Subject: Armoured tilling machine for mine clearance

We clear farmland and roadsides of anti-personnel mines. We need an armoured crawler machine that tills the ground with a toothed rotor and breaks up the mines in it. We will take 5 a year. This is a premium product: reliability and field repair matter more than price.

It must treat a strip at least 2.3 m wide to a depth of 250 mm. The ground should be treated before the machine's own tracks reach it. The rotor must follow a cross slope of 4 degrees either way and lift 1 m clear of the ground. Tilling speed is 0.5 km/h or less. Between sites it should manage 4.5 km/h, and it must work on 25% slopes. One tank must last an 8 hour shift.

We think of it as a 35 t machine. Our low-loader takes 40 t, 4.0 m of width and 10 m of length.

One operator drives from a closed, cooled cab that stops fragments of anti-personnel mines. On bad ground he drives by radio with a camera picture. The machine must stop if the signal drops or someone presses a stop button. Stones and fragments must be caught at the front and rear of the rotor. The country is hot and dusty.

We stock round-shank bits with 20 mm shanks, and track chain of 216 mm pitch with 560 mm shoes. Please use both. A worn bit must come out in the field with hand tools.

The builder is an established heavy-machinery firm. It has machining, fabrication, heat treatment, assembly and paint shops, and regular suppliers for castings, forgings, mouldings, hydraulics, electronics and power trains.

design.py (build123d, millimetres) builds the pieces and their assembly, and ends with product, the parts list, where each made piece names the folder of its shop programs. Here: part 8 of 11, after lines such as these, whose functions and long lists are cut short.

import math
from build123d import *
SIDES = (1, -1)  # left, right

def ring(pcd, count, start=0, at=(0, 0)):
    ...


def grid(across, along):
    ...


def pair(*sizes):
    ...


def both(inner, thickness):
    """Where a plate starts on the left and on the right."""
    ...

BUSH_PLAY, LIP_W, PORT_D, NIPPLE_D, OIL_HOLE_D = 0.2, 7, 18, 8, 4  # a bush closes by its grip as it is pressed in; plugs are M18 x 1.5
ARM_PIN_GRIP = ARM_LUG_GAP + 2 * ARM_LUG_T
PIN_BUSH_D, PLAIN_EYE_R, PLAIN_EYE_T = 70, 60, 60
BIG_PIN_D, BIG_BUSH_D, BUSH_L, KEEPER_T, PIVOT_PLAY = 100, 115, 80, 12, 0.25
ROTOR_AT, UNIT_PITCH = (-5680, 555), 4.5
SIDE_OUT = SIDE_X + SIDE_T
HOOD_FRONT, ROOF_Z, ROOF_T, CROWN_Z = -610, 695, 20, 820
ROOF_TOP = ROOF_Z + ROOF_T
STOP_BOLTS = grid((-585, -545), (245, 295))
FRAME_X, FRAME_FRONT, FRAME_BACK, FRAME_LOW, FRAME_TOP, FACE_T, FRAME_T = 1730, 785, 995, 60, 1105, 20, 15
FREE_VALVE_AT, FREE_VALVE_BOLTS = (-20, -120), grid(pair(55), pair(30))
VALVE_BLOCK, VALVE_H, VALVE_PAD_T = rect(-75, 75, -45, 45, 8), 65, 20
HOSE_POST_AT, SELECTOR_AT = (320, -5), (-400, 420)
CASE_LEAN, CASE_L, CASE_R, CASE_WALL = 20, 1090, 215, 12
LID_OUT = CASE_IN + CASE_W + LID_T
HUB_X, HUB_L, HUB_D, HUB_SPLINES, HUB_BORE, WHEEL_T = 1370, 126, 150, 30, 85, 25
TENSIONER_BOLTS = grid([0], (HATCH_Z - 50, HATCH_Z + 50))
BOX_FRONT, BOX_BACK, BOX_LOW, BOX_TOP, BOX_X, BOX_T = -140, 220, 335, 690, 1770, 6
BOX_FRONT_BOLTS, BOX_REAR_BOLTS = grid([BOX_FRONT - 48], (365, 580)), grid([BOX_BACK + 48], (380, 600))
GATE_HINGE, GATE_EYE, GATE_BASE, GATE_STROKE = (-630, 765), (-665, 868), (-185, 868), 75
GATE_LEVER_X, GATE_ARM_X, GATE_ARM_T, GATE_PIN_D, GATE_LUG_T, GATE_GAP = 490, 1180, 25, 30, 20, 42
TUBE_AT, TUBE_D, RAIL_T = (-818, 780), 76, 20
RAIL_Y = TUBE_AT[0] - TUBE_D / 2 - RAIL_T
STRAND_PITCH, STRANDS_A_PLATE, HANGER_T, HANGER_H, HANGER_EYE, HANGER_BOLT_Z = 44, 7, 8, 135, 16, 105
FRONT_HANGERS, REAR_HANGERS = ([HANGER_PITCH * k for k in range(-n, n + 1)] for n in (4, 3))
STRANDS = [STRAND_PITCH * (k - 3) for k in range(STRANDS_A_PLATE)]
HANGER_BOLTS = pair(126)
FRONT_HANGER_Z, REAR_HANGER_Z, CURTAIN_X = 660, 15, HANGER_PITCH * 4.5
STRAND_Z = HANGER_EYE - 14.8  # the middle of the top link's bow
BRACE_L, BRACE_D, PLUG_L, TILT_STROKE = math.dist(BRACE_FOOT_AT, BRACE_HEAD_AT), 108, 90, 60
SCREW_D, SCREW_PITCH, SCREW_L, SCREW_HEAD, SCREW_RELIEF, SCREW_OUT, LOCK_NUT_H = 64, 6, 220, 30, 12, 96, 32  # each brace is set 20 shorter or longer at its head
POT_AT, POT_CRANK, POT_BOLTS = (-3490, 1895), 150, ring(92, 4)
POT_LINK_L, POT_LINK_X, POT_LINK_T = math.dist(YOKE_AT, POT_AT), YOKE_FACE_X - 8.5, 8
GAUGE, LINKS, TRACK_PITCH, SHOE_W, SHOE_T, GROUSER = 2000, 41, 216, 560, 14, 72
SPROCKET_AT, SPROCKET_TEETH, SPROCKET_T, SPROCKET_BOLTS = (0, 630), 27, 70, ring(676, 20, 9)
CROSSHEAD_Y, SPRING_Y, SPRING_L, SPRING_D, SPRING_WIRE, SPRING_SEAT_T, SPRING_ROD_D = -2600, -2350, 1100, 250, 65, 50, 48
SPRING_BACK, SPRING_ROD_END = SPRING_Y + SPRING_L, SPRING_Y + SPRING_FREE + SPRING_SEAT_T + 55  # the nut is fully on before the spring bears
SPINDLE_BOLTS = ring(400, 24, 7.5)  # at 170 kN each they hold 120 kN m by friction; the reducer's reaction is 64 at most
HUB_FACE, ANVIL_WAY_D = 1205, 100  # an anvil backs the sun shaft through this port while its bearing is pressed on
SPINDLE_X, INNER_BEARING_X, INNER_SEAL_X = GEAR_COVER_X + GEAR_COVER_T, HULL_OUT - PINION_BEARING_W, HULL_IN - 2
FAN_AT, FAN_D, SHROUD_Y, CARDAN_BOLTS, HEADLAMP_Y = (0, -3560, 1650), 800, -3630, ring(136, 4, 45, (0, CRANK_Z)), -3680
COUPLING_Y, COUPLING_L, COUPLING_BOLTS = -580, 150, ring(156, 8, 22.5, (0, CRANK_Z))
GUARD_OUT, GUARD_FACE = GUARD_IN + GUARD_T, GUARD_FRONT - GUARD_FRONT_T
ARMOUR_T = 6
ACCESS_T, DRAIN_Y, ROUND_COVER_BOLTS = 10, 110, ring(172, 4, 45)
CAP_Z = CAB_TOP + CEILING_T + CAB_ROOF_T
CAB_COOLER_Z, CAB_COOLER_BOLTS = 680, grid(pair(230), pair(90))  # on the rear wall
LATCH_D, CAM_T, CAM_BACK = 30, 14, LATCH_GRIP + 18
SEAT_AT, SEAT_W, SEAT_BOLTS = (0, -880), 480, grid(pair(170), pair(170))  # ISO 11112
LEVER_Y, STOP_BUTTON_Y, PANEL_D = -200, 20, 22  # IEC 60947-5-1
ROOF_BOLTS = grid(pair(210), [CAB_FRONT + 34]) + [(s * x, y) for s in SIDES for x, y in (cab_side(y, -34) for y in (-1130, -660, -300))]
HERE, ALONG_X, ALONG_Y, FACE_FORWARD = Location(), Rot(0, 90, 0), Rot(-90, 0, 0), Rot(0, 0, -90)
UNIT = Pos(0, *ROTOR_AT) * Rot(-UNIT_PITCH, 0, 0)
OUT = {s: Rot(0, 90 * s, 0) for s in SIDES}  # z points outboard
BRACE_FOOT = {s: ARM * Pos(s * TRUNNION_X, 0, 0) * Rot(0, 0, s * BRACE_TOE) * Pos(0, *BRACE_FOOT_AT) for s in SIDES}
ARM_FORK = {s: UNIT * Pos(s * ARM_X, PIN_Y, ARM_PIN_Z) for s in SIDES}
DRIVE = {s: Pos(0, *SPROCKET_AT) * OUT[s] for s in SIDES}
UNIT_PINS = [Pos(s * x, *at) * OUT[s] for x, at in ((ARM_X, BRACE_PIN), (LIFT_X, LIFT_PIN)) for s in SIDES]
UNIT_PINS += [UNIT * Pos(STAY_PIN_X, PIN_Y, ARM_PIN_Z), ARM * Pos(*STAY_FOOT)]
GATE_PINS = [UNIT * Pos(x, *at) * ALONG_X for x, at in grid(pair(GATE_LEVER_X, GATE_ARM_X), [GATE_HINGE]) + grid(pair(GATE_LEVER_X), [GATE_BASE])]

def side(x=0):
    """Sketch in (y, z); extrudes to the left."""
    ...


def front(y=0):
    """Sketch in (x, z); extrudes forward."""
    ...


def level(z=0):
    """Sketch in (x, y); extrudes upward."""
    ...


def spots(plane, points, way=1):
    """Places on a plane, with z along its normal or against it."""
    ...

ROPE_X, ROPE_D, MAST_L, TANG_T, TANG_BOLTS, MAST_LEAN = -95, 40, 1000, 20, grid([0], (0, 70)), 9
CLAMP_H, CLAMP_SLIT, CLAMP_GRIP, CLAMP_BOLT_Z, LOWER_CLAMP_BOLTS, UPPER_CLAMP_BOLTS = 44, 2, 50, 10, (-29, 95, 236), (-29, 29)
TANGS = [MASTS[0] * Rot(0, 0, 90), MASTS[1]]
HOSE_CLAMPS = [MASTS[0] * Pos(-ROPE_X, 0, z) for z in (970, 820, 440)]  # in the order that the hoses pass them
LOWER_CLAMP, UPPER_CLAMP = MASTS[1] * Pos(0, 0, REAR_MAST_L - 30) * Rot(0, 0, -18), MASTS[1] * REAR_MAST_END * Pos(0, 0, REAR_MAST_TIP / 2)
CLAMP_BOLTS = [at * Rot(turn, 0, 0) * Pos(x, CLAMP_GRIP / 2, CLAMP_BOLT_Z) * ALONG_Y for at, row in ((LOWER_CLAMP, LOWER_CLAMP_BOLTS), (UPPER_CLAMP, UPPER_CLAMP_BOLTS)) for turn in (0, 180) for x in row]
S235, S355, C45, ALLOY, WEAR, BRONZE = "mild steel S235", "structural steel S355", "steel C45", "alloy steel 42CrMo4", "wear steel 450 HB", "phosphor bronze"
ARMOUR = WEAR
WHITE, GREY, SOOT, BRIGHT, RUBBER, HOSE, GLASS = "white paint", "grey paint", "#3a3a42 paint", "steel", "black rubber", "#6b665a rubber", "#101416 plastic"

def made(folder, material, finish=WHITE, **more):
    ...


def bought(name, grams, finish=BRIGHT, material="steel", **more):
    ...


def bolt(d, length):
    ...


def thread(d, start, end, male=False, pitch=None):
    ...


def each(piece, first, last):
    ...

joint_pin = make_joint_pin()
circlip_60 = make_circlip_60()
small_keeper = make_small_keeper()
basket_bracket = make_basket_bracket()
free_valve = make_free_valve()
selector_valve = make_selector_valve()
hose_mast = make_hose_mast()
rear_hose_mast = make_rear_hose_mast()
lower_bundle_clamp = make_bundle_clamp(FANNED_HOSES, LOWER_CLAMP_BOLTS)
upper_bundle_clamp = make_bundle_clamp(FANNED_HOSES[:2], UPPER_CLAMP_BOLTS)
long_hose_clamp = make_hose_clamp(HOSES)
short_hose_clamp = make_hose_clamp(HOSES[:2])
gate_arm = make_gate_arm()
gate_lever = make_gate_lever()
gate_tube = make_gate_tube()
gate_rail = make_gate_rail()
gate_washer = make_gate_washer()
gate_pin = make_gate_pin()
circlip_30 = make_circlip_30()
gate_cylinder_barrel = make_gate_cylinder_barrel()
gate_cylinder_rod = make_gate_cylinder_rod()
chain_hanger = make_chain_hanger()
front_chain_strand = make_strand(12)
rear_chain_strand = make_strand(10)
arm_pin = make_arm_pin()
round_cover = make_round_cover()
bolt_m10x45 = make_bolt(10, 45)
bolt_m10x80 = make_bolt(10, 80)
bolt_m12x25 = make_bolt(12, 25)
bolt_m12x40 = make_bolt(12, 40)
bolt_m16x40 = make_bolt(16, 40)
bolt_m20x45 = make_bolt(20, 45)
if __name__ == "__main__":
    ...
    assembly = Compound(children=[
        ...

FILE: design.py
        *[UNIT * at * bolt_m12x25 for at in spots(side(SIDE_OUT + BOX_T), BOX_FRONT_BOLTS)],  # Bolt M12x25
        *[UNIT * at * bolt_m12x25 for at in spots(side(LID_OUT + BOX_T), BOX_REAR_BOLTS)],  # Bolt M12x25
        *[UNIT * Pos(x, 0, 0) * basket_bracket for x in both(SIDE_OUT, 20)],  # Basket bracket
        *[UNIT * at * bolt_m12x40 for s in SIDES for at in spots(side(s * (SIDE_OUT + 20)), STOP_BOLTS, s)],  # Bolt M12x40
        UNIT * Pos(*FREE_VALVE_AT, CROWN_Z + VALVE_PAD_T) * free_valve,  # Free valve-1
        UNIT * Pos(*SELECTOR_AT, ROOF_TOP + VALVE_PAD_T) * selector_valve,  # Selector valve-1
        *[UNIT * Pos(*p, z) * at * bolt_m10x80 for p, z in ((FREE_VALVE_AT, CROWN_Z), (SELECTOR_AT, ROOF_TOP)) for at in spots(level(VALVE_PAD_T + VALVE_H), FREE_VALVE_BOLTS)],  # Bolt M10x80
        # front guard and curtains
        UNIT * Pos(0, *TUBE_AT) * gate_tube,  # Gate tube-1
        UNIT * gate_rail,  # Gate rail-1
        *[UNIT * Pos(x, 0, 0) * gate_arm for x in pair(GATE_ARM_X)],  # Gate arm
        *[UNIT * Pos(x, 0, 0) * gate_lever for x in pair(GATE_LEVER_X)],  # Gate lever
        *[UNIT * Pos(x, *GATE_BASE) * gate_cylinder_barrel for x in pair(GATE_LEVER_X)],  # Gate cylinder barrel
        *[UNIT * Pos(x, *GATE_BASE) * gate_cylinder_rod for x in pair(GATE_LEVER_X)],  # Gate cylinder rod
        *[UNIT * Pos(x, *GATE_EYE) * ALONG_X * gate_pin for x in pair(GATE_LEVER_X)],  # Gate pin
        *[UNIT * Pos(x, *GATE_EYE) * ALONG_X * circlip_30 for x in pair(GATE_LEVER_X)],  # Circlip 30
        *[UNIT * Pos(x, *at) * OUT[s] * gate_washer for x, at in [(GATE_LEVER_X, GATE_HINGE)] + grid(pair(GATE_LEVER_X), [GATE_BASE]) for s in SIDES],  # Gate washer
        *[at * gate_pin for at in GATE_PINS],  # Gate pin
        *[at * circlip_30 for at in GATE_PINS],  # Circlip 30
        *[UNIT * Pos(x, RAIL_Y, FRONT_HANGER_Z) * chain_hanger for x in FRONT_HANGERS],  # Chain hanger
        *[UNIT * Pos(x, RAIL_Y, FRONT_HANGER_Z) * at * bolt_m12x25 for x in FRONT_HANGERS for at in spots(front(-HANGER_T), grid(HANGER_BOLTS, [HANGER_BOLT_Z]))],  # Bolt M12x25
        *[UNIT * Pos(x + dx, RAIL_Y - HANGER_T / 2, FRONT_HANGER_Z + STRAND_Z) * Rot(UNIT_PITCH, 0, 0) * front_chain_strand for x, dx in grid(FRONT_HANGERS, STRANDS)],  # Front chain strand
        *[UNIT * Pos(x, FRAME_BACK + HANGER_T, REAR_HANGER_Z) * chain_hanger for x in REAR_HANGERS],  # Chain hanger
        *[UNIT * Pos(x, FRAME_BACK + HANGER_T, REAR_HANGER_Z) * at * bolt_m12x25 for x in REAR_HANGERS for at in spots(front(), grid(HANGER_BOLTS, [HANGER_BOLT_Z]), -1)],  # Bolt M12x25
        *[UNIT * Pos(x + dx, FRAME_BACK + HANGER_T / 2, REAR_HANGER_Z + STRAND_Z) * Rot(UNIT_PITCH, 0, 0) * rear_chain_strand for x, dx in grid(REAR_HANGERS, STRANDS)],  # Rear chain strand
        # pins and hose masts
        *[ARM_FORK[s] * OUT[s] * arm_pin for s in SIDES],  # Arm pin
        *[ARM_FORK[s] * OUT[-s] * Pos(0, 0, ARM_PIN_GRIP / 2) * small_keeper for s in SIDES],  # Small keeper
        *[ARM_FORK[s] * OUT[-s] * Pos(0, 0, ARM_PIN_GRIP / 2 + KEEPER_T) * bolt_m20x45 for s in SIDES],  # Bolt M20x45
        *[at * joint_pin for at in UNIT_PINS],  # Joint pin
        *[at * circlip_60 for at in UNIT_PINS],  # Circlip 60
        *[BRACE_FOOT[s] * OUT[s] * joint_pin for s in SIDES],  # Joint pin
        *[BRACE_FOOT[s] * OUT[s] * circlip_60 for s in SIDES],  # Circlip 60
        TANGS[0] * hose_mast,  # Hose mast-1
        *[TANGS[0] * at * bolt_m16x40 for at in spots(side(TANG_T / 2), TANG_BOLTS)],  # Bolt M16x40
        HOSE_CLAMPS[2] * long_hose_clamp,  # Long hose clamp-1
        HOSE_CLAMPS[1] * short_hose_clamp,  # Short hose clamp-1
        HOSE_CLAMPS[0] * long_hose_clamp,  # Long hose clamp-2
        TANGS[1] * rear_hose_mast,  # Rear hose mast-1
        *[TANGS[1] * at * bolt_m16x40 for at in spots(side(-TANG_T / 2), TANG_BOLTS, -1)],  # Bolt M16x40
        *[LOWER_CLAMP * Rot(turn, 0, 0) * lower_bundle_clamp for turn in (0, 180)],  # Lower bundle clamp
        *[UPPER_CLAMP * Rot(turn, 0, 0) * upper_bundle_clamp for turn in (0, 180)],  # Upper bundle clamp
        *[at * bolt_m10x45 for at in CLAMP_BOLTS],  # Bolt M10x45
        # bolts of the cab roof
        *[at * bolt_m12x25 for at in spots(level(CAP_Z), ROOF_BOLTS)],  # Bolt M12x25
        *[DRIVE[s] * Pos(0, 0, HUB_FACE) * round_cover for s in SIDES],  # Round cover
        *[DRIVE[s] * Pos(*p, HUB_FACE + ACCESS_T) * bolt_m12x25 for s in SIDES for p in ROUND_COVER_BOLTS],  # Bolt M12x25
    ])

    product = {
        "name": "Armoured crawler demining tiller",
        "yearly": 5,
        "pieces": {
            "Ball outer ring": bought("maintenance-free spherical plain bearing GE 60 FW-2RS", 1100),
            "Ball inner ring": bought("maintenance-free spherical plain bearing GE 60 FW-2RS", 1200),
            "Joint pin": made("joint_pin", ALLOY, BRIGHT),
            "Circlip 60": bought("circlip DIN 471 60 x 2", 13, material="spring steel", flexible=True),
            "Lug": made("lug", S355),
            "Ball eye": made("ball_eye", S355),
            "Eye bush": bought("case-hardened steel bush 60 x 70 x 60 with grease groove", 470),
            "Plain eye": made("plain_eye", S355),
            "Large keeper": made("large_keeper", S355, BRIGHT),
            "Small keeper": made("small_keeper", S355),
            "Large bush": made("large_bush", BRONZE, "bronze"),
            "Grab handle": made("grab_handle", S355),
            "Long handle": made("long_handle", S355),
            "Handle foot": made("handle_foot", S355),
            "Paddle handle": bought("weld-on paddle latch 125 x 175 with sprung bolt", 900, WHITE),
            "Paddle bolt": bought("weld-on paddle latch 125 x 175 with sprung bolt", 140),
            "Panel hinge base": bought("weld-on panel hinge 80 mm with 90 degree stop", 210, WHITE),
            "Panel hinge leaf": bought("weld-on panel hinge 80 mm with 90 degree stop", 140, WHITE),
            "Grille hinge base": bought("weld-on panel hinge 80 mm with raised base", 400, WHITE),
            "Grille hinge leaf": bought("weld-on panel hinge 80 mm with raised base", 140, WHITE),
            "Cover hinge base": bought("weld-on locking torque hinge 180 mm, with a detent that holds 60 N m at 90 degrees", 480, WHITE),
            "Cover hinge leaf": bought("weld-on locking torque hinge 180 mm, with a detent that holds 60 N m at 90 degrees", 330, WHITE),
            "Drum shell": made("drum_shell", S355),
            "Drum disc": made("drum_disc", S355),
            "Wrap guard": made("wrap_guard", S355),
            "Bit holder": made("bit_holder", ALLOY),
            "Bit": bought("round-shank carbide bit, 20 mm shank with spring sleeve and puller groove", 400, WHITE),
            "Driven stub shaft": made("driven_stub_shaft", ALLOY, BRIGHT),
            "Idle stub shaft": made("idle_stub_shaft", ALLOY, BRIGHT),
            "Rotor bearing inner ring": bought("spherical roller bearing 22220 E", 2900),
            "Rotor bearing outer ring": bought("spherical roller bearing 22220 E", 2000),
            "Rotor face seal": bought("metal face seal cartridge 120 x 166 x 25", 400),
            "Rotor face seal sleeve": bought("metal face seal cartridge 120 x 166 x 25", 1100),
            "Bearing housing": made("bearing_housing", S355),
            "Locating ring": made("locating_ring", S355, BRIGHT),
            "Hub spacer": made("hub_spacer", S355, BRIGHT),
            "Bearing cap": made("bearing_cap", S355),
            "Frame face": made("frame_face", S355),
            "Frame back": made("frame_back", S355),
            "Frame chord": made("frame_chord", S355),
            "Frame end": made("frame_end", S355),
            "Frame rib": made("frame_rib", S355),
            "Stay rib": made("stay_rib", S355),
            "Hood roof": made("hood_roof", S355),
            "Hood crown": made("hood_crown", S355),
            "Crown end": made("crown_end", S355),
            "Crown gusset": made("crown_gusset", S355),
            "Hood gusset": made("hood_gusset", S355),
            "Hood liner": made("hood_liner", S355),
            "Liner rib": made("liner_rib", S355),
            "Front cleat": made("front_cleat", S355),
            "Rear cleat": made("rear_cleat", S355),
            "Lifting eye": made("lifting_eye", S355),
            "Side plate": made("side_plate", S355),
            "Front flange bar": made("front_flange_bar", S355),
            "Rear flange bar": made("rear_flange_bar", S355),
            "Foot bar": made("foot_bar", S355),
            "Basket bracket": made("basket_bracket", S355),
            "Skid sole": made("skid_sole", WEAR),
            "Skid rim": made("skid_rim", S355),
            "Skid rib": made("skid_rib", S355),
            "Skid cheek": made("skid_cheek", S355),
            "Skid toe": made("skid_toe", S355),
            "Free valve": bought("manual bypass spool valve, 350 bar", 7500, WHITE),
            "Selector valve": bought("solenoid selector valve for tilt and gate, 24 V 30 W, with 60 bar reliefs on the gate ports", 7500, WHITE),
            "Valve pad": made("valve_pad", S355),
            "Hose post": made("hose_post", S355),
            "Hose bulkhead": made("hose_bulkhead", S355),
            "Mast lug": made("mast_lug", S355),
            "Hose mast": bought("galvanised wire rope 40 mm with swaged flat terminal", 10500, "#c4c4c6 paint"),
            "Rear hose mast": bought("galvanised wire rope 40 mm with swaged flat terminal, 900 long", 9000, "#c4c4c6 paint"),
            "Lower bundle clamp": bought("half of a seven-way split bar clamp for hydraulic hoses", 1500, WHITE,
                threads=[thread(10, (x, CLAMP_SLIT / 2, -CLAMP_BOLT_Z), (x, CLAMP_GRIP / 2, -CLAMP_BOLT_Z)) for x in LOWER_CLAMP_BOLTS]),
            "Upper bundle clamp": bought("half of a three-way split bar clamp for hydraulic hoses", 700, WHITE,
                threads=[thread(10, (x, CLAMP_SLIT / 2, -CLAMP_BOLT_Z), (x, CLAMP_GRIP / 2, -CLAMP_BOLT_Z)) for x in UPPER_CLAMP_BOLTS]),
            "Long hose clamp": bought("seven-way split bar clamp for hydraulic hoses", 2400, WHITE),
            "Short hose clamp": bought("three-way split bar clamp for hydraulic hoses", 1500, WHITE),
            "Case back": made("case_back", S355),
            "Motor plate": made("motor_plate", S355),
            "Case pad": made("case_pad", S355),
            "Case bow": made("case_bow", S355),
            "Case rear wall": made("case_rear_wall", S355),
            "Case front wall": made("case_front_wall", S355),
            "Case lid": made("case_lid", S355),
            "Case hatch": made("case_hatch", S235),
            "Lower case cover": made("lower_case_cover", S355),
            "Upper case cover": made("upper_case_cover", S355),
            "Speed pickup": bought("inductive sensor M18 x 1.5, 5 mm range, 5 V, with TTL output and sealing lock nut", 180,
                threads=[thread(PORT_D, (0, 0, 0), (0, 0, -28), True)]),
            "Pulse wheel": made("pulse_wheel", S355, BRIGHT),
            "Pickup guard": made("pickup_guard", S235),
            "Pickup guard end": made("pickup_guard_end", S235),
            "Oil plug": bought("screw plug DIN 910 M18 x 1.5 with sealing ring", 50, WHITE,
                threads=[thread(PORT_D, (0, 0, 0), (0, 0, -12), True)]),
            "Grease nipple": bought("grease nipple DIN 71412 A M8", 7,
                threads=[thread(NIPPLE_D, (0, 0, 0), (0, 0, -8), True)]),
            "Breather plug": bought("filler and breather plug M18 x 1.5 with filter", 60, WHITE,
                threads=[thread(PORT_D, (0, 0, 0), (0, 0, -12), True)]),
            "Shoulder screw": bought("shoulder screw 12 x 9, M10", 30,
                threads=[thread(10, (0, 0, 0), (0, 0, -11), True)]),
            "Chain wheel hub": made("chain_wheel_hub", ALLOY, BRIGHT),
            "Rotor chain wheel": made("rotor_chain_wheel", ALLOY, BRIGHT),
            "Motor chain wheel": made("motor_chain_wheel", ALLOY, BRIGHT),
            "Roller chain": bought("roller chain ISO 606 32B-2, 60 links with connecting link", 61000, "blackened steel"),
            "Chain tensioner": bought("spring box chain tensioner for 32B-2, 40 mm travel", 4200,
                threads=[thread(10, (x, -CASE_R, z), (x, 22 - CASE_R, z)) for x, z in TENSIONER_BOLTS]),
            "Rotor motor": bought("hydraulic piston motor with planetary gearbox, 750 cm3, 350 bar, 400 rpm, with cross-port relief, anti-cavitation and flushing valves", 150000, WHITE),
            "Rotor motor shaft": bought("hydraulic piston motor with planetary gearbox, 750 cm3, 350 bar, 400 rpm, with cross-port relief, anti-cavitation and flushing valves", 55000,
                threads=[thread(20, (0, 0, HUB_X + HUB_L - 2), (0, 0, HUB_X + HUB_L - 42))]),
            "Box guard": made("box_guard", S235),
            "Box guard top": made("box_guard_top", S235),
            "Gate hinge lug": made("gate_hinge_lug", S355),
            "Gate cylinder lug": made("gate_cylinder_lug", S355),
            "Gate arm": made("gate_arm", S355),
            "Gate lever": made("gate_lever", S355),
            "Gate tube": made("gate_tube", S355),
            "Gate rail": made("gate_rail", S355),
            "Gate washer": made("gate_washer", S235, BRIGHT),
            "Gate pin": made("gate_pin", ALLOY, BRIGHT),
            "Circlip 30": bought("circlip DIN 471 30 x 1.5", 3, material="spring steel", flexible=True),
            "Gate cylinder barrel": bought("hydraulic cylinder 63/35 x 75, 250 bar", 8000, WHITE),
            "Gate cylinder rod": bought("hydraulic cylinder 63/35 x 75, 250 bar", 4000, WHITE),
            "Chain hanger": made("chain_hanger", S355),
            "Front chain strand": bought("round-link chain DIN 5685 A 10 x 40, 11 links and a screwed quick link", 990, WHITE),
            "Rear chain strand": bought("round-link chain DIN 5685 A 10 x 40, 9 links and a screwed quick link", 830, WHITE),
            "Arm front box": made("arm_front_box", S355),
            "Arm rear box": made("arm_rear_box", S355),
            "Arm diaphragm": made("arm_diaphragm", S355),
            "Arm joint plate": made("arm_joint_plate", S355),
            "Arm eye": made("arm_eye", S355),
            "Circlip 105": bought("circlip DIN 472 105 x 4", 56, material="spring steel", flexible=True),
            "Arm lug": made("arm_lug", S355),
            "Fork gusset": made("fork_gusset", S355),
            "Lug bush": made("lug_bush", ALLOY, BRIGHT),
            "Arm pin": made("arm_pin", ALLOY, BRIGHT),
            "Foot pad": made("foot_pad", S355),
            "Arm step": made("arm_step", S355),
            "Trunnion block": made("trunnion_block", S355),
            "Trunnion cap": made("trunnion_cap", S355),
            "Trunnion outer ring": bought("maintenance-free spherical plain bearing GE 80 FW-2RS", 1900),
            "Trunnion ball": bought("maintenance-free spherical plain bearing GE 80 FW-2RS", 2100),
            "Brace tube": made("brace_tube", S355),
            "Centre brace tube": made("centre_brace_tube", S355),
            "Brace plug": made("brace_plug", S355),
            "Brace nut": made("brace_nut", S355,
                threads=[thread(SCREW_D, (0, 0, 0), (0, 0, PLUG_L + 10), pitch=SCREW_PITCH)]),
            "Brace screw": made("brace_screw", S355,
                threads=[thread(SCREW_D, (0, 0, SCREW_HEAD + SCREW_RELIEF), (0, 0, SCREW_L), True, pitch=SCREW_PITCH)]),
            "Brace lock nut": bought("thin hexagon nut ISO 4035 M64", 1000, WHITE,
                threads=[thread(SCREW_D, (0, 0, SCREW_OUT - LOCK_NUT_H), (0, 0, SCREW_OUT), pitch=SCREW_PITCH)]),
            "Tilt cylinder barrel": bought("hydraulic cylinder 150/70 x 120, 250 bar", 105000, WHITE,
                threads=[thread(NIPPLE_D, (0, -PLAIN_EYE_R, 0), (0, -PIN_BUSH_D / 2, 0))]),
            "Tilt cylinder rod": bought("hydraulic cylinder 150/70 x 120, 250 bar", 32000, "chrome"),
            "Lift cylinder barrel": bought("hydraulic cylinder 100/70 x 1040 with trunnion collar, 250 bar", 88000, WHITE),
            "Lift cylinder rod": bought("hydraulic cylinder 100/70 x 1040 with trunnion collar, 250 bar", 55000, "chrome"),
            "Yoke plate": made("yoke_plate", S355),
            "Yoke journal": made("yoke_journal", ALLOY, BRIGHT),
            "Yoke block": made("yoke_block", S355),
            "Yoke cap": made("yoke_cap", S355),
            "Yoke boss": made("yoke_boss", S355),
            "Potentiometer": bought("sealed rotary potentiometer 5 k with lever", 700, "aluminium", "aluminium"),
            "Potentiometer lever": bought("sealed rotary potentiometer 5 k with lever", 400,
                threads=[thread(10, (POT_LINK_X - 0.5 - GUARD_OUT, 0, POT_CRANK), (POT_LINK_X - 12.5 - GUARD_OUT, 0, POT_CRANK))]),
            "Sensor link": made("sensor_link", S355),
            "Potentiometer cover": made("potentiometer_cover", S235),
            "Track chain": bought("sealed and lubricated track chain, 41 links, 216 mm pitch", 900000, "blackened steel"),
            "Track shoe": bought("single-grouser track shoe 560 mm, boron steel", 20000, "#b9ad98 paint"),
            "Track nut": bought("square track nut M20 x 1.5, class 12", 85, "blackened steel",
                threads=[thread(20, (0, 0, 0), (0, 0, 18), pitch=1.5)]),
            "Shoe bolt": bought("track bolt M20 x 1.5 x 65, class 12.9", 230, "#b9ad98 paint",
                threads=[thread(20, (0, 0, -25), (0, 0, -65), True, pitch=1.5)]),
            "Sole bar": made("sole_bar", S355),
            "Track beam": made("track_beam", S355),
            "Idler horn": made("idler_horn", S355),
            "Beam end": made("beam_end", S355),
            "Idler guide": made("idler_guide", S355),
            "Idler stop": made("idler_stop", S355),
            "Pivot cheek": made("pivot_cheek", S355),
            "Pivot tube": made("pivot_tube", S355),
            "Pivot cover": made("pivot_cover", S355),
            "Spring bulkhead": made("spring_bulkhead", S355),
            "Spring pilot": made("spring_pilot", S355),
            "Spring cover": made("spring_cover", S355),
            "Spring cover lid": made("spring_cover_lid", S355),
            "Roller guard": made("roller_guard", S355),
            "Guard splice": made("guard_splice", S355),
            "Guard tie": made("guard_tie", S355),
            "Equaliser lug": made("equaliser_lug", S355),
            "Trunnion pad": made("trunnion_pad", S355),
            "Trunnion": made("trunnion", ALLOY),
            "Track roller": made("track_roller", ALLOY),
            "Axle bush": made("axle_bush", BRONZE, "bronze"),
            "Axle seal": bought("metal face seal cartridge with thrust sleeve 70 x 116 x 25", 280),
            "Axle seal sleeve": bought("metal face seal cartridge with thrust sleeve 70 x 116 x 25", 750),
            "Roller axle": made("roller_axle", ALLOY, BRIGHT),
            "Roller collar": made("roller_collar", S355),
            "Carrier pad": made("carrier_pad", S355),
            "Carrier foot": made("carrier_foot", S355),
            "Carrier bracket": made("carrier_bracket", S355),
            "Carrier roller": made("carrier_roller", ALLOY),
            "Carrier pin": made("carrier_pin", ALLOY, BRIGHT),
            "Idler rim": made("idler_rim", C45),
            "Idler flange": made("idler_flange", C45),
            "Idler web": made("idler_web", S355),
            "Idler hub": made("idler_hub", S355),
            "Idler axle": made("idler_axle", ALLOY, BRIGHT),
            "Idler slide": made("idler_slide", S355),
            "Idler side plate": made("idler_side_plate", WEAR),
            "Idler shim": made("idler_shim", S235, BRIGHT),
            "Idler fork arm": made("idler_fork_arm", S355),
            "Idler crosshead": made("idler_crosshead", S355),
            "Track adjuster": bought("grease track adjuster with spring pilot and tie rod", 85000,
                threads=[thread(20, (0, 0, CROSSHEAD_Y - 10), (0, 0, CROSSHEAD_Y + 30)), thread(SPRING_ROD_D, (0, 0, SPRING_BACK), (0, 0, SPRING_ROD_END), True)]),
            "Spring nut": bought("self-locking hexagon nut M48", 1100,
                threads=[thread(SPRING_ROD_D, (0, 0, 0), (0, 0, 48))]),
            "Recoil spring": bought("hot-coiled track recoil spring, wire 65, 250 across, 1215 free, 13 active coils, ground ends", 220000, "black paint", "spring steel"),
            "Pivot shaft": made("pivot_shaft", ALLOY, BRIGHT),
            "Pivot bush": made("pivot_bush", BRONZE, "bronze"),
            "Pivot seal": bought("oil seal with dust lip 140 x 155 x 7", 60, RUBBER, "rubber NBR"),
            "Pivot keeper": made("pivot_keeper", S355, BRIGHT),
            "Pivot boss": made("pivot_boss", S355),
            "Pivot cross plate": made("pivot_cross_plate", S355),
            "Equaliser bar": made("equaliser_bar", ALLOY),
            "Equaliser pin": made("equaliser_pin", ALLOY, BRIGHT),
            "Equaliser seal": bought("pin dust seal 115 x 135 x 10.5", 50, RUBBER, "rubber NBR"),
            "Gear case ring": made("gear_case_ring", S355),
            "Gear case cover": made("gear_case_cover", S355),
            "Dowel": bought("hardened dowel pin ISO 8734 25 m6 x 70", 270),
            "Pinion spacer": made("pinion_spacer", S355, BRIGHT),
            "Pinion cap": made("pinion_cap", S355),
            "Seal carrier": made("seal_carrier", S355),
            "Bore plug": bought("sealing end cap 100 x 8", 80, RUBBER, "rubber NBR"),
            "Pinion shaft": made("pinion_shaft", ALLOY, BRIGHT),
            "Pinion seal": bought("radial shaft seal 70 x 100 x 10", 70, RUBBER, "rubber NBR"),
            "Pinion bearing inner ring": bought("cylindrical roller bearing NUP 2214", 900),
            "Pinion bearing outer ring": bought("cylindrical roller bearing NUP 2214", 700),
            "Bull gear": made("bull_gear", ALLOY, BRIGHT),
            "Gear spacer": made("gear_spacer", S355, BRIGHT),
            "Drive spindle": bought("planetary hub reducer 5:1, 90 kN m, with tapered roller bearings and face seal", 190000, WHITE,
                threads=[thread(20, (*p, SPINDLE_X), (*p, SPINDLE_X + 30)) for p in SPINDLE_BOLTS]),
            "Drive hub": bought("planetary hub reducer 5:1, 90 kN m, with tapered roller bearings and face seal", 360000, WHITE,
                threads=[thread(20, (*p, (GAUGE - SPROCKET_T) / 2), (*p, (GAUGE - SPROCKET_T) / 2 - 35)) for p in SPROCKET_BOLTS] + [thread(12, (*p, HUB_FACE), (*p, HUB_FACE - 22)) for p in ROUND_COVER_BOLTS]),
            "Sun shaft": bought("planetary hub reducer 5:1, 90 kN m, with tapered roller bearings and face seal", 42000),
            "Sprocket": made("sprocket", ALLOY),
            "Steering unit": bought("bevel and hydrostatic steering drive, bevel ratio 2.105 and steering planetary ratio 1.75, with hydraulic motor, spring-applied wet disc brakes and floating splined output sleeves", 1050000, GREY,
                threads=[thread(12, (x, COUPLING_Y + COUPLING_L, z), (x, COUPLING_Y + COUPLING_L + 26, z)) for x, z in COUPLING_BOLTS]),
            "Steering output": bought("bevel and hydrostatic steering drive, bevel ratio 2.105 and steering planetary ratio 1.75, with hydraulic motor, spring-applied wet disc brakes and floating splined output sleeves", 45000),
            "Transmission": bought("torque converter and planetary power-shift transmission, ratios 10.607 and 0.832 forward, 7.875 and 0.618 reverse", 950000, GREY,
                threads=[thread(12, (x, -1520, z), (x, -1494, z)) for x, z in CARDAN_BOLTS] + [thread(12, (x, COUPLING_Y, z), (x, COUPLING_Y - 26, z)) for x, z in COUPLING_BOLTS]),
            "Drive shaft": bought("flanged cardan shaft, 2 kN m", 24000, "black paint"),
            "Output coupling": bought("flanged double gear coupling, 6 kN m, for 2 mm of offset", 16000, "black paint"),
            "Engine": bought("turbocharged six-cylinder diesel engine, 11 l, 179 kW at 1900 rpm, with controller, 24 V 90 A alternator, starter, muffler and air cleaner", 1350000, GREY,
                threads=[thread(16, (x, -1960, z), (x, -1990, z)) for x, z in ring(220, 4, 45, (0, 1290))] + [thread(12, (x, -1900, z), (x, -1926, z)) for x, z in CARDAN_BOLTS]),
            "Hydraulic pumps": bought("tandem piston pump: 195 l/min load-sensing, and 300 l/min closed-circuit with 24 V control and 70 l/min charge pump", 150000, GREY),
            "Cooling pack": bought("radiator with coolers for hydraulic oil, converter oil and charge air, shroud and 800 mm fan on a hydraulic motor, 1800 rpm", 290000, "black paint", "aluminium"),
            "Fan": bought("radiator with coolers for hydraulic oil, converter oil and charge air, shroud and 800 mm fan on a hydraulic motor, 1800 rpm", 9000, "black plastic", "PA6"),
            "Hull side": made("hull_side", S355),
            "Hull back": made("hull_back", S355),
            "Hull floor": made("hull_floor", S355),
            "Hull bulkhead": made("hull_bulkhead", S355),
            "Hull nose": made("hull_nose", S355),
            "Hull chin": made("hull_chin", S355),
            "Cooler shelf": made("cooler_shelf", S355),
            "Saddle plate": made("saddle_plate", S355),
            "Mounting pad": made("mounting_pad", S355),
            "Belly guard": made("belly_guard", S355),

            "Round cover": made("round_cover", S355),
            "Cable way cover": made("cable_way_cover", S355),
            "Outrigger": made("outrigger", S355),
            "Left outrigger": made("left_outrigger", S355),
            "Outrigger flange": made("outrigger_flange", S355),
            "Hose tray": made("hose_tray", ARMOUR),
            "Deck": made("deck", S355),
            "Deck valance": made("deck_valance", S355),
            "Cab sill": made("cab_sill", S355),
            "Left guard side": made("left_guard_side", S355),
            "Right guard side": made("right_guard_side", S355),
            "Guard front": made("guard_front", S355),
            "Guard shim": made("guard_shim", S235, BRIGHT),
            "Guard top": made("guard_top", S355),
            "Clip pad": made("clip_pad", S355),
            "Marker post": made("marker_post", S355),
            "Guard header": made("guard_header", S355),
            "Grille": made("grille", S355),
            "Mast bracket": made("mast_bracket", S235),
            "Coupling shelf": made("coupling_shelf", S355),
            "Large hose coupling": bought("weld-in bulkhead union ISO 8434-1, size 38S, 420 bar", 1300, WHITE),
            "Small hose coupling": bought("weld-in bulkhead union ISO 8434-1, size 16S, 630 bar", 300, WHITE),
            "Lamp hood": made("lamp_hood", S235),
            "Lamp grille": made("lamp_grille", S235),
            "Work lamp": bought("halogen headlamp 24 V 70 W", 900, "chrome", "aluminium"),
            "Rear lamp": bought("halogen work lamp 24 V 70 W", 700, WHITE, "aluminium"),
            "Bonnet side": made("bonnet_side", S355),
            "Bonnet sill": made("bonnet_sill", S355),
            "Bonnet top": made("bonnet_top", S355),
            "Engine side cover": made("engine_side_cover", ARMOUR),
            "Exhaust stack": made("exhaust_stack", S235, SOOT),
            "Intake pipe": made("intake_pipe", S235),
            "Breather pipe": made("breather_pipe", S235),
            "Rain cap": bought("clamp-on exhaust rain cap 178 mm", 1400, SOOT),
            "Stack band": bought("exhaust band clamp 178 mm", 800, SOOT),
            "Precleaner": bought("clamp-on air precleaner 152 mm", 3500, WHITE),
            "Breather cap": bought("clamp-on rain hood 127 mm", 1200, WHITE),
            "Tank cover skin": made("tank_cover_skin", ARMOUR),
            "Tank hatch": made("tank_hatch", ARMOUR),
            "Striker": made("striker", S355),
            "Filter lid": made("filter_lid", ARMOUR),
            "Tank cover front": made("tank_cover_front", ARMOUR),
            "Tank cover tail": made("tank_cover_tail", ARMOUR),
            "Tail side": made("tail_side", ARMOUR),
            "Tank cover foot": made("tank_cover_foot", S355),
            "Tank cover tab": made("tank_cover_tab", S355),
            "Tank rail": made("tank_rail", S355),
            "Lamp pad": made("lamp_pad", S355),
            "Side camera": bought("remote-control camera 24 V in a steel box", 3800, WHITE),
            "Fuel tank wrap": made("fuel_tank_wrap", ARMOUR),
            "Fuel tank end": made("fuel_tank_end", S235),
            "Fuel tank floor": made("fuel_tank_floor", S235),
            "Fuel sump": made("fuel_sump", S235),
            "Fuel cock": bought("weld-on angle fuel cock DN 10", 250),
            "Fuel sump end": made("fuel_sump_end", S235),
            "Fuel filler": bought("weld-on filler neck with vented cap, 80 mm", 1300, WHITE),
            "Battery": bought("lead-acid battery 12 V 170 Ah with hold-down tray", 46000, "black plastic", "PP"),
            "Terminal fuse": bought("battery terminal clamp with 100 A fuse", 200, "#c0281e plastic", "brass"),
            "Grommet": bought("rubber sleeve grommet 30 x 44", 40, RUBBER, "rubber EPDM"),
            "Oil tank": bought("hydraulic reservoir 90 l with return filter, level gauge and fill coupling, filled", 135000, GREY),
            "Main valve": bought("three-section main valve with six 24 V proportional pilots and a steering outlet, relief 226 bar", 85000, GREY),
            "Cab mount": bought("rubber cab damper 110 x 50 with neck", 500, RUBBER, "rubber NR"),
            "Rebound rubber": bought("rubber rebound ring 88 x 30", 180, RUBBER, "rubber NR"),
            "Mount sleeve": made("mount_sleeve", S355),
            "Cab floor": made("cab_floor", S355),
            "Cable transit": bought("split cable transit 580 x 60 with compression wedge, gas-tight", 900, RUBBER, "rubber EPDM"),
            "Cab shell": made("cab_shell", ARMOUR),
            "Cab rear wall": made("cab_rear_wall", ARMOUR),
            "Cab cooler": bought("cab air conditioner with pressurising blower, dust filter and blast flap, 24 V 600 W", 22000, GREY,
                threads=[thread(8, (-ARMOUR_T / 2, *p), (-ARMOUR_T / 2 - 18, *p)) for p in CAB_COOLER_BOLTS]),
            "Cab ceiling": made("cab_ceiling", S355),
            "Roof cap": made("roof_cap", S235),
            "Roof spacer": made("roof_spacer", S235),
            "Cab roof": made("cab_roof", S355),
            "Door": made("door", ARMOUR),
            "Hinge pin leaf": bought("weld-on door hinge 140 mm", 700, WHITE),
            "Hinge door leaf": bought("weld-on door hinge 140 mm", 600, WHITE),
            "Door stay bracket": made("door_stay_bracket", S235),
            "Washer nozzle": bought("screen washer nozzle M22", 150, "chrome",
                threads=[thread(PANEL_D, (0, 0, ARMOUR_T / 2), (0, 0, -25), True)]),
            "Door seal": bought("self-adhesive EPDM foam strip 14 x 6, 4 m", 60, RUBBER, "foam"),
            "Latch bush": bought("heavy quarter-turn door latch M30 with detents", 150, "chrome",
                threads=[thread(LATCH_D, (0, 0, ARMOUR_T / 2), (0, 0, -12), True)]),
            "Latch handle": bought("heavy quarter-turn door latch M30 with detents", 420, WHITE,
                threads=[thread(12, (0, 0, 0.5 - CAM_BACK), (0, 0, 24.5 - CAM_BACK))]),
            "Latch cam": bought("ramped latch cam with inside handle, 18 mm square", 750),
            "Latch screw": bought("flanged hexagon screw M12 x 20, class 10.9", 50,
                threads=[thread(12, (0, 0, 0), (0, 0, -20), True)]),
            "Latch nut": bought("panel nut M30 x 1.5", 45,
                threads=[thread(LATCH_D, (0, 0, 0), (0, 0, -8))]),
            "Drop bolt guide": bought("weld-on drop bolt 16 x 145", 1000, GREY),
            "Drop bolt sleeve": bought("rubber friction bush 15 x 24 x 15", 5, RUBBER, "rubber NBR"),
            "Drop bolt": bought("weld-on drop bolt 16 x 145", 600),
            "Wiper": bought("wiper arm and blade on an M10 spindle", 300, "black paint",
                threads=[thread(10, (0, 0, ARMOUR_T / 2), (0, 0, -20), True)]),
            "Wiper motor": bought("wiper drive 24 V 30 W", 1100, "black paint",
                threads=[thread(10, (0, 0, -ARMOUR_T / 2), (0, 0, -28))]),
            "Door window frame": made("door_window_frame", ARMOUR),
            "Side window frame": made("side_window_frame", ARMOUR),
            "Slit window frame": made("slit_window_frame", ARMOUR),
            "End window frame": made("end_window_frame", ARMOUR),
            "Door pane retainer": made("door_pane_retainer", S355),
            "Side pane retainer": made("side_pane_retainer", S355),
            "Slit pane retainer": made("slit_pane_retainer", S355),
            "End pane retainer": made("end_pane_retainer", S355),
            "Door pane": bought("laminated protective glass 33 + 20 mm in a rubber edging, door", 38000, GLASS, "glass"),
            "Side pane": bought("laminated protective glass 33 + 20 mm in a rubber edging, side", 18000, GLASS, "glass"),
            "Slit pane": bought("laminated protective glass 33 + 20 mm in a rubber edging, rear side", 11700, GLASS, "glass"),
            "Front pane": bought("laminated protective glass 33 + 20 mm in a rubber edging, front", 27000, GLASS, "glass"),
            "Rear pane": bought("laminated protective glass 20 mm in a rubber edging, rear", 10200, GLASS, "glass"),
            "Amber beacon": bought("amber beacon lamp 24 V 35 W", 1100, "#e08a14 plastic", "PC"),
            "Green beacon": bought("green beacon lamp 24 V 35 W", 1100, "#128a66 plastic", "PC"),
            "Blue beacon": bought("blue beacon lamp 24 V 35 W", 1100, "#1c7fd0 plastic", "PC"),
            "Red beacon": bought("red beacon lamp 24 V 35 W", 1100, "#c0203a plastic", "PC"),
            "Radio aerial": bought("whip aerial 429 MHz on an M16 stud", 250, "grey paint",
                threads=[thread(16, (0, 0, 0), (0, 0, -18), True)]),
            "Video aerial": bought("rod aerial 1.2 GHz on an M16 stud", 200, "grey paint",
                threads=[thread(16, (0, 0, 0), (0, 0, -18), True)]),
            "Roof camera": bought("pan and tilt remote-control camera 24 V", 4200, "#d9d5c8 paint", "aluminium"),
            "Seat": bought("suspension seat with belt", 42000, "black plastic",
                threads=[thread(12, (*p, 0), (*p, 10)) for p in SEAT_BOLTS]),
            "Console side": made("console_side", S235, GREY),
            "Console top": made("console_top", S235, GREY),
            "Lock lever": bought("lock lever with two detents and a positive-break switch, 24 V 20 A, M22 bush", 700, "#c0281e plastic", "PA6",
                threads=[thread(PANEL_D, (0, 0, 0), (0, 0, -25), True)]),
            "Control lever": bought("electric joystick, 5 V, M22 bush", 900, "black plastic", "PA6",
                threads=[thread(PANEL_D, (0, 0, 0), (0, 0, -25), True)]),
            "Panel nut": bought("panel nut M22 x 1.5", 20,
                threads=[thread(PANEL_D, (0, 0, 0), (0, 0, -8))]),
            "Controller base": made("controller_base", "aluminium 6061-T6", "aluminium"),
            "Board spacer": bought("nylon spacer 3.2 x 7 x 6", 1, "white plastic", "PA6"),
            "Controller board": made("controller_board", "FR4", "green plastic"),
            "Board screw": {"bought": "ISO7045 M3x12"},
            "Controller cover": bought("flanged die-cast enclosure 190 x 130 x 50 with cable gland", 450, "aluminium", "aluminium"),
            "Radio receiver": bought("radio remote-control receiver 429 MHz with video transmitter and safety stop contacts, 24 V, CAN", 1500, GREY, "aluminium"),
            "Fuse box": bought("fuse box 24 V with 80 A main fuse, battery relay and stop relay", 1200, "black plastic", "PA6"),
            "Stop button": bought("emergency stop switch 22 mm, 24 V 16 A", 90, "#c0281e plastic", "PA6",
                threads=[thread(PANEL_D, (0, 0, 0), (0, 0, -25), True)]),
            "Fuel dial": bought("fuel dial potentiometer 22 mm", 80, "black plastic", "PA6",
                threads=[thread(PANEL_D, (0, 0, 0), (0, 0, -25), True)]),
            "Monitor": bought("CAN monitor panel 24 V with key switch, on a pedestal", 9000, GREY, "ABS"),
            "Brake pedal": bought("electric brake pedal with return spring, 5 V", 1500, "black plastic", "PA6"),
            "Decelerator pedal": bought("electric decelerator pedal, 5 V", 1200, "black plastic", "PA6"),
            "Weight mounting plate": made("weight_mounting_plate", S355),
            "Weight side": made("weight_side", S355),
            "Weight floor": made("weight_floor", S355),
            "Weight wall": made("weight_wall", S355),
            "Weight slab": made("weight_slab", S235),
            "Weight tie bar": made("weight_tie_bar", S355),
            "Nut M24": {"bought": "ISO4032 M24", "finish": WHITE},
            "Weight upper rib": made("weight_upper_rib", S355),
            "Rear bracket skin": made("rear_bracket_skin", S355),
            "Rear bracket cheek": made("rear_bracket_cheek", S355),
            "Weight lower rib": made("weight_lower_rib", S355),
            "Bolt M6x25": bolt(6, 25),
            "Bolt M8x20": bolt(8, 20),
            "Bolt M10x25": bolt(10, 25),
            "Bolt M10x45": bolt(10, 45),
            "Bolt M10x80": bolt(10, 80),
            "Bolt M12x25": bolt(12, 25),
            "Bolt M12x40": bolt(12, 40),
            "Bolt M16x40": bolt(16, 40),
            "Bolt M16x45": bolt(16, 45),
            "Bolt M16x80": bolt(16, 80),
            "Bolt M20x45": bolt(20, 45),
            "Bolt M20x60": bolt(20, 60),
            "Bolt M20x70": bolt(20, 70),
            "Bolt M20x80": bolt(20, 80),
            "Bolt M20x100": bolt(20, 100),
            "Bolt M20x120": bolt(20, 120),
            "Bolt M20x140": bolt(20, 140),
            "Bolt M24x80": bolt(24, 80),
            "Bolt M24x100": bolt(24, 100),
        },
        "bodies": {
            "hull": ["Hull floor-1"],
            "equaliser": ["Equaliser bar-1", "Large bush-1", "Equaliser seal-1", "Equaliser seal-2", "Ball outer ring-1", "Ball outer ring-2"],
            "left track frame": ["Ball inner ring-1", "Track beam-1", "Track beam-3", "Spring bulkhead-1", "Spring bulkhead-2", "Sole bar-1", "Sole bar-2",
                "Pivot cheek-1", "Pivot cheek-2", "Beam end-1", "Beam end-2", "Idler horn-1", "Idler horn-2", "Idler guide-1", "Idler guide-2", "Roller guard-1",
                "Roller guard-2", "Equaliser lug-1", "Equaliser lug-2", "Trunnion pad-1", "Trunnion-1", "Carrier pad-1", "Carrier pad-2", "Spring cover-1",
                "Pivot bush-1", "Pivot bush-2", "Pivot seal-1", "Recoil spring-1", "Idler stop-1", "Idler stop-2", *each("Bolt M20x80", 17, 20),
                *each("Roller axle", 1, 7), *each("Roller collar", 1, 14), *each("Bolt M20x60", 1, 28), "Carrier foot-1", "Carrier foot-2", "Carrier bracket-1",
                "Carrier bracket-2", *each("Bolt M20x60", 57, 60), "Carrier pin-1", "Carrier pin-2", "Small keeper-7", "Small keeper-8", "Small keeper-13",
                "Bolt M20x45-26", "Bolt M20x45-27", "Bolt M20x45-32", "Joint pin-1", "Circlip 60-1", "Pivot cover-1", *each("Bolt M16x45", 25, 32), "Oil plug-25",
                "Track chain-1", *each("Track shoe", 1, 41), *each("Shoe bolt", 1, 164), *each("Track nut", 1, 164), "Trunnion ball-1", "Spring pilot-1",
                "Pivot tube-1", *each("Bolt M20x140", 1, 4), *each("Axle seal sleeve", 5, 18), *each("Axle seal sleeve", 33, 36),
                *each("Oil plug", 7, 13), "Oil plug-21", "Oil plug-22", *each("Guard tie", 1, 5), *each("Bolt M20x45", 6, 15),
                "Spring cover lid-1", "Spring cover lid-2", *each("Bolt M10x25", 41, 44),
                "Idler stop-5", "Idler stop-6", *each("Bolt M20x80", 25, 28), *each("Bolt M20x140", 9, 12), "Guard splice-1", "Guard splice-2", *each("Bolt M16x40", 27, 30)],
            "right track frame": ["Ball inner ring-2", "Track beam-2", "Track beam-4", "Spring bulkhead-3", "Spring bulkhead-4", "Sole bar-3", "Sole bar-4",
                "Pivot cheek-3", "Pivot cheek-4", "Beam end-3", "Beam end-4", "Idler horn-3", "Idler horn-4", "Idler guide-3", "Idler guide-4", "Roller guard-3",
                "Roller guard-4", "Equaliser lug-3", "Equaliser lug-4", "Trunnion pad-2", "Trunnion-2", "Carrier pad-3", "Carrier pad-4", "Spring cover-2",
                "Pivot bush-3", "Pivot bush-4", "Pivot seal-2", "Recoil spring-2", "Idler stop-3", "Idler stop-4", *each("Bolt M20x80", 21, 24),
                *each("Roller axle", 8, 14), *each("Roller collar", 15, 28), *each("Bolt M20x60", 29, 56), "Carrier foot-3", "Carrier foot-4", "Carrier bracket-3",
                "Carrier bracket-4", *each("Bolt M20x60", 61, 64), "Carrier pin-3", "Carrier pin-4", "Small keeper-9", "Small keeper-10", "Small keeper-14",
                "Bolt M20x45-28", "Bolt M20x45-29", "Bolt M20x45-33", "Joint pin-2", "Circlip 60-2", "Pivot cover-2", *each("Bolt M16x45", 33, 40), "Oil plug-26",
                "Track chain-2", *each("Track shoe", 42, 82), *each("Shoe bolt", 165, 328), *each("Track nut", 165, 328), "Trunnion ball-2", "Spring pilot-2",
                "Pivot tube-2", *each("Bolt M20x140", 5, 8), *each("Axle seal sleeve", 19, 32), *each("Axle seal sleeve", 37, 40),
                *each("Oil plug", 14, 20), "Oil plug-23", "Oil plug-24", *each("Guard tie", 6, 10), *each("Bolt M20x45", 16, 25),
                "Spring cover lid-3", "Spring cover lid-4", *each("Bolt M10x25", 45, 48),
                "Idler stop-7", "Idler stop-8", *each("Bolt M20x80", 29, 32), *each("Bolt M20x140", 13, 16), "Guard splice-3", "Guard splice-4", *each("Bolt M16x40", 31, 34)],
            "left pinion": ["Steering output-1", "Pinion shaft-1", "Pinion bearing inner ring-1", "Pinion bearing inner ring-3"],
            "right pinion": ["Steering output-2", "Pinion shaft-2", "Pinion bearing inner ring-2", "Pinion bearing inner ring-4"],
            "fan": ["Fan-1"],
            "left sprocket": ["Drive hub-1", "Round cover-6", *each("Bolt M12x25", 117, 120), "Sprocket-1", *each("Bolt M20x100", 1, 20)],
            "right sprocket": ["Drive hub-2", "Round cover-7", *each("Bolt M12x25", 121, 124), "Sprocket-2", *each("Bolt M20x100", 21, 40)],
            "left bull gear": ["Sun shaft-1", "Bull gear-1", "Gear spacer-1", "Pinion bearing inner ring-5"],
            "right bull gear": ["Sun shaft-2", "Bull gear-2", "Gear spacer-2", "Pinion bearing inner ring-6"],
            "left yoke": ["Yoke plate-1", "Yoke journal-1", "Yoke block-1", "Yoke block-2", "Large keeper-2", "Bolt M20x45-2", "Shoulder screw-1", "Yoke cap-1",
                "Yoke cap-2", "Grease nipple-5", "Grease nipple-6", *each("Bolt M20x70", 75, 78)],
            "right yoke": ["Yoke plate-2", "Yoke journal-2", "Yoke block-3", "Yoke block-4", "Large keeper-3", "Bolt M20x45-3", "Shoulder screw-2", "Yoke cap-3",
                "Yoke cap-4", "Grease nipple-7", "Grease nipple-8", *each("Bolt M20x70", 79, 82)],
            "left sensor lever": ["Potentiometer lever-1", "Shoulder screw-3"],
            "right sensor lever": ["Potentiometer lever-2", "Shoulder screw-4"],
            "left sensor link": ["Sensor link-1"],
            "right sensor link": ["Sensor link-2"],
            "left side cover": ["Engine side cover-1", "Paddle handle-1", "Paddle handle-2", *each("Cover hinge leaf", 1, 3)],
            "left tank hatch": ["Tank hatch-1", "Paddle handle-5", "Panel hinge leaf-1", "Panel hinge leaf-2"],
            "right side cover": ["Engine side cover-2", "Paddle handle-3", "Paddle handle-4", *each("Cover hinge leaf", 4, 6)],
            "right tank hatch": ["Tank hatch-2", "Paddle handle-6", "Panel hinge leaf-3", "Panel hinge leaf-4"],
            **{f"paddle {k}": [f"Paddle bolt-{k}"] for k in range(1, 7)},
            "left door": ["Door-1", "Door stay bracket-1", "Grab handle-2", "Drop bolt guide-1", "Hinge door leaf-1", "Hinge door leaf-2", "Drop bolt sleeve-1",
                "Door seal-1", "Door pane-1", "Door pane retainer-1", "Door window frame-1", *each("Bolt M10x80", 41, 51), "Washer nozzle-1", "Latch bush-1",
                "Panel nut-5", "Latch nut-1", "Wiper-2", "Wiper motor-2"],
            "right door": ["Door-2", "Door stay bracket-2", "Grab handle-3", "Drop bolt guide-2", "Hinge door leaf-3", "Hinge door leaf-4", "Drop bolt sleeve-2",
                "Door seal-2", "Door pane-2", "Door pane retainer-2", "Door window frame-2", *each("Bolt M10x80", 52, 62), "Washer nozzle-2", "Latch bush-2",
                "Panel nut-6", "Latch nut-2", "Wiper-3", "Wiper motor-3"],
            "left drop bolt": ["Drop bolt-1"],
            "right drop bolt": ["Drop bolt-2"],
            "left latch": ["Latch handle-1", "Latch cam-1", "Latch screw-1"],
            "right latch": ["Latch handle-2", "Latch cam-2", "Latch screw-2"],
            "left idler fork": ["Idler crosshead-1", "Idler fork arm-1", "Idler fork arm-2", "Idler slide-1", "Idler slide-2", "Track adjuster-1", "Bolt M20x80-33",
                "Idler axle-1", "Axle seal sleeve-1", "Axle seal sleeve-2", "Oil plug-5", "Small keeper-5", "Bolt M20x45-4", "Spring nut-1",
                "Idler shim-1", "Idler shim-2", "Idler side plate-1", "Idler side plate-2", *each("Bolt M16x45", 9, 16)],
            "right idler fork": ["Idler crosshead-2", "Idler fork arm-3", "Idler fork arm-4", "Idler slide-3", "Idler slide-4", "Track adjuster-2", "Bolt M20x80-34",
                "Idler axle-2", "Axle seal sleeve-3", "Axle seal sleeve-4", "Oil plug-6", "Small keeper-6", "Bolt M20x45-5", "Spring nut-2",
                "Idler shim-3", "Idler shim-4", "Idler side plate-3", "Idler side plate-4", *each("Bolt M16x45", 17, 24)],
            "left idler": ["Idler hub-1", "Idler web-1", "Idler web-2", "Idler rim-1", "Idler flange-1", "Axle bush-1", "Axle bush-2", "Axle seal-1", "Axle seal-2"],
            "right idler": ["Idler hub-2", "Idler web-3", "Idler web-4", "Idler rim-2", "Idler flange-2", "Axle bush-3", "Axle bush-4", "Axle seal-3", "Axle seal-4"],
            "roller 1": ["Track roller-1", "Axle bush-5", "Axle bush-6", "Axle seal-5", "Axle seal-6"],
            "roller 2": ["Track roller-2", "Axle bush-7", "Axle bush-8", "Axle seal-7", "Axle seal-8"],
            "roller 3": ["Track roller-3", "Axle bush-9", "Axle bush-10", "Axle seal-9", "Axle seal-10"],
            "roller 4": ["Track roller-4", "Axle bush-11", "Axle bush-12", "Axle seal-11", "Axle seal-12"],
            "roller 5": ["Track roller-5", "Axle bush-13", "Axle bush-14", "Axle seal-13", "Axle seal-14"],
            "roller 6": ["Track roller-6", "Axle bush-15", "Axle bush-16", "Axle seal-15", "Axle seal-16"],
            "roller 7": ["Track roller-7", "Axle bush-17", "Axle bush-18", "Axle seal-17", "Axle seal-18"],
            "roller 8": ["Track roller-8", "Axle bush-19", "Axle bush-20", "Axle seal-19", "Axle seal-20"],
            "roller 9": ["Track roller-9", "Axle bush-21", "Axle bush-22", "Axle seal-21", "Axle seal-22"],
            "roller 10": ["Track roller-10", "Axle bush-23", "Axle bush-24", "Axle seal-23", "Axle seal-24"],
            "roller 11": ["Track roller-11", "Axle bush-25", "Axle bush-26", "Axle seal-25", "Axle seal-26"],
            "roller 12": ["Track roller-12", "Axle bush-27", "Axle bush-28", "Axle seal-27", "Axle seal-28"],
            "roller 13": ["Track roller-13", "Axle bush-29", "Axle bush-30", "Axle seal-29", "Axle seal-30"],
            "roller 14": ["Track roller-14", "Axle bush-31", "Axle bush-32", "Axle seal-31", "Axle seal-32"],
            "carrier roller 1": ["Carrier roller-1", "Axle bush-33", "Axle bush-34", "Axle seal-33", "Axle seal-34"],
            "carrier roller 2": ["Carrier roller-2", "Axle bush-35", "Axle bush-36", "Axle seal-35", "Axle seal-36"],
            "carrier roller 3": ["Carrier roller-3", "Axle bush-37", "Axle bush-38", "Axle seal-37", "Axle seal-38"],
            "carrier roller 4": ["Carrier roller-4", "Axle bush-39", "Axle bush-40", "Axle seal-39", "Axle seal-40"],
            "rotor unit": ["Trunnion outer ring-1", "Arm front box-1", "Arm diaphragm-1", "Arm joint plate-1", "Arm diaphragm-3", "Arm rear box-1", "Arm eye-1",
                "Trunnion block-1", "Arm step-1", "Lug-1", "Lug-2", *each("Lug", 5, 16), "Ball outer ring-3", "Ball outer ring-5", "Ball outer ring-6",
                *each("Ball inner ring", 3, 9), "Trunnion cap-1", "Bolt M24x100-9", "Bolt M24x100-10", "Brace tube-1", "Brace plug-1", "Brace plug-2", "Plain eye-1",
                "Plain eye-2", "Ball eye-1", "Ball eye-2", "Centre brace tube-1", "Frame face-1", *each("Frame rib", 1, 8), "Frame chord-1", "Frame chord-2",
                "Frame end-1", "Frame end-2", "Frame back-1", "Hood roof-1", *each("Hood gusset", 1, 4), "Hood crown-1", "Crown end-1", "Crown end-2", "Crown gusset-1",
                "Crown gusset-2", "Lifting eye-1", "Lifting eye-2", *each("Liner rib", 1, 3), "Front cleat-1", "Front cleat-2", "Rear cleat-1", "Rear cleat-2",
                "Hood liner-1", *each("Gate hinge lug", 1, 8), *each("Gate cylinder lug", 1, 4), "Valve pad-1", "Valve pad-2", "Hose post-1", "Hose bulkhead-1",
                "Mast lug-1", "Side plate-1", "Side plate-2", "Front flange bar-1", "Front flange bar-2", "Rear flange bar-1", "Rear flange bar-2", "Foot bar-1",
                "Foot bar-2", *each("Bolt M20x45", 34, 49), *each("Bolt M20x45", 53, 58), *each("Bolt M20x60", 83, 96), "Bearing housing-1", "Bearing housing-2",
                "Locating ring-2", "Rotor bearing outer ring-1", "Rotor bearing outer ring-2", "Locating ring-1", "Bearing cap-1", "Oil plug-27",
                "Oil plug-28", *each("Case pad", 1, 8), "Case back-1", "Case front wall-1", "Case rear wall-1", "Case bow-1", "Case bow-2", "Case lid-1", "Rotor motor-1",
                "Motor plate-1", "Nut M24-5", "Nut M24-6", "Bolt M24x100-13",
                *each("Bolt M16x40", 35, 44), *each("Bolt M16x80", 1, 24), "Roller chain-1", "Lower case cover-1", "Upper case cover-1", *each("Bolt M12x25", 53, 74),
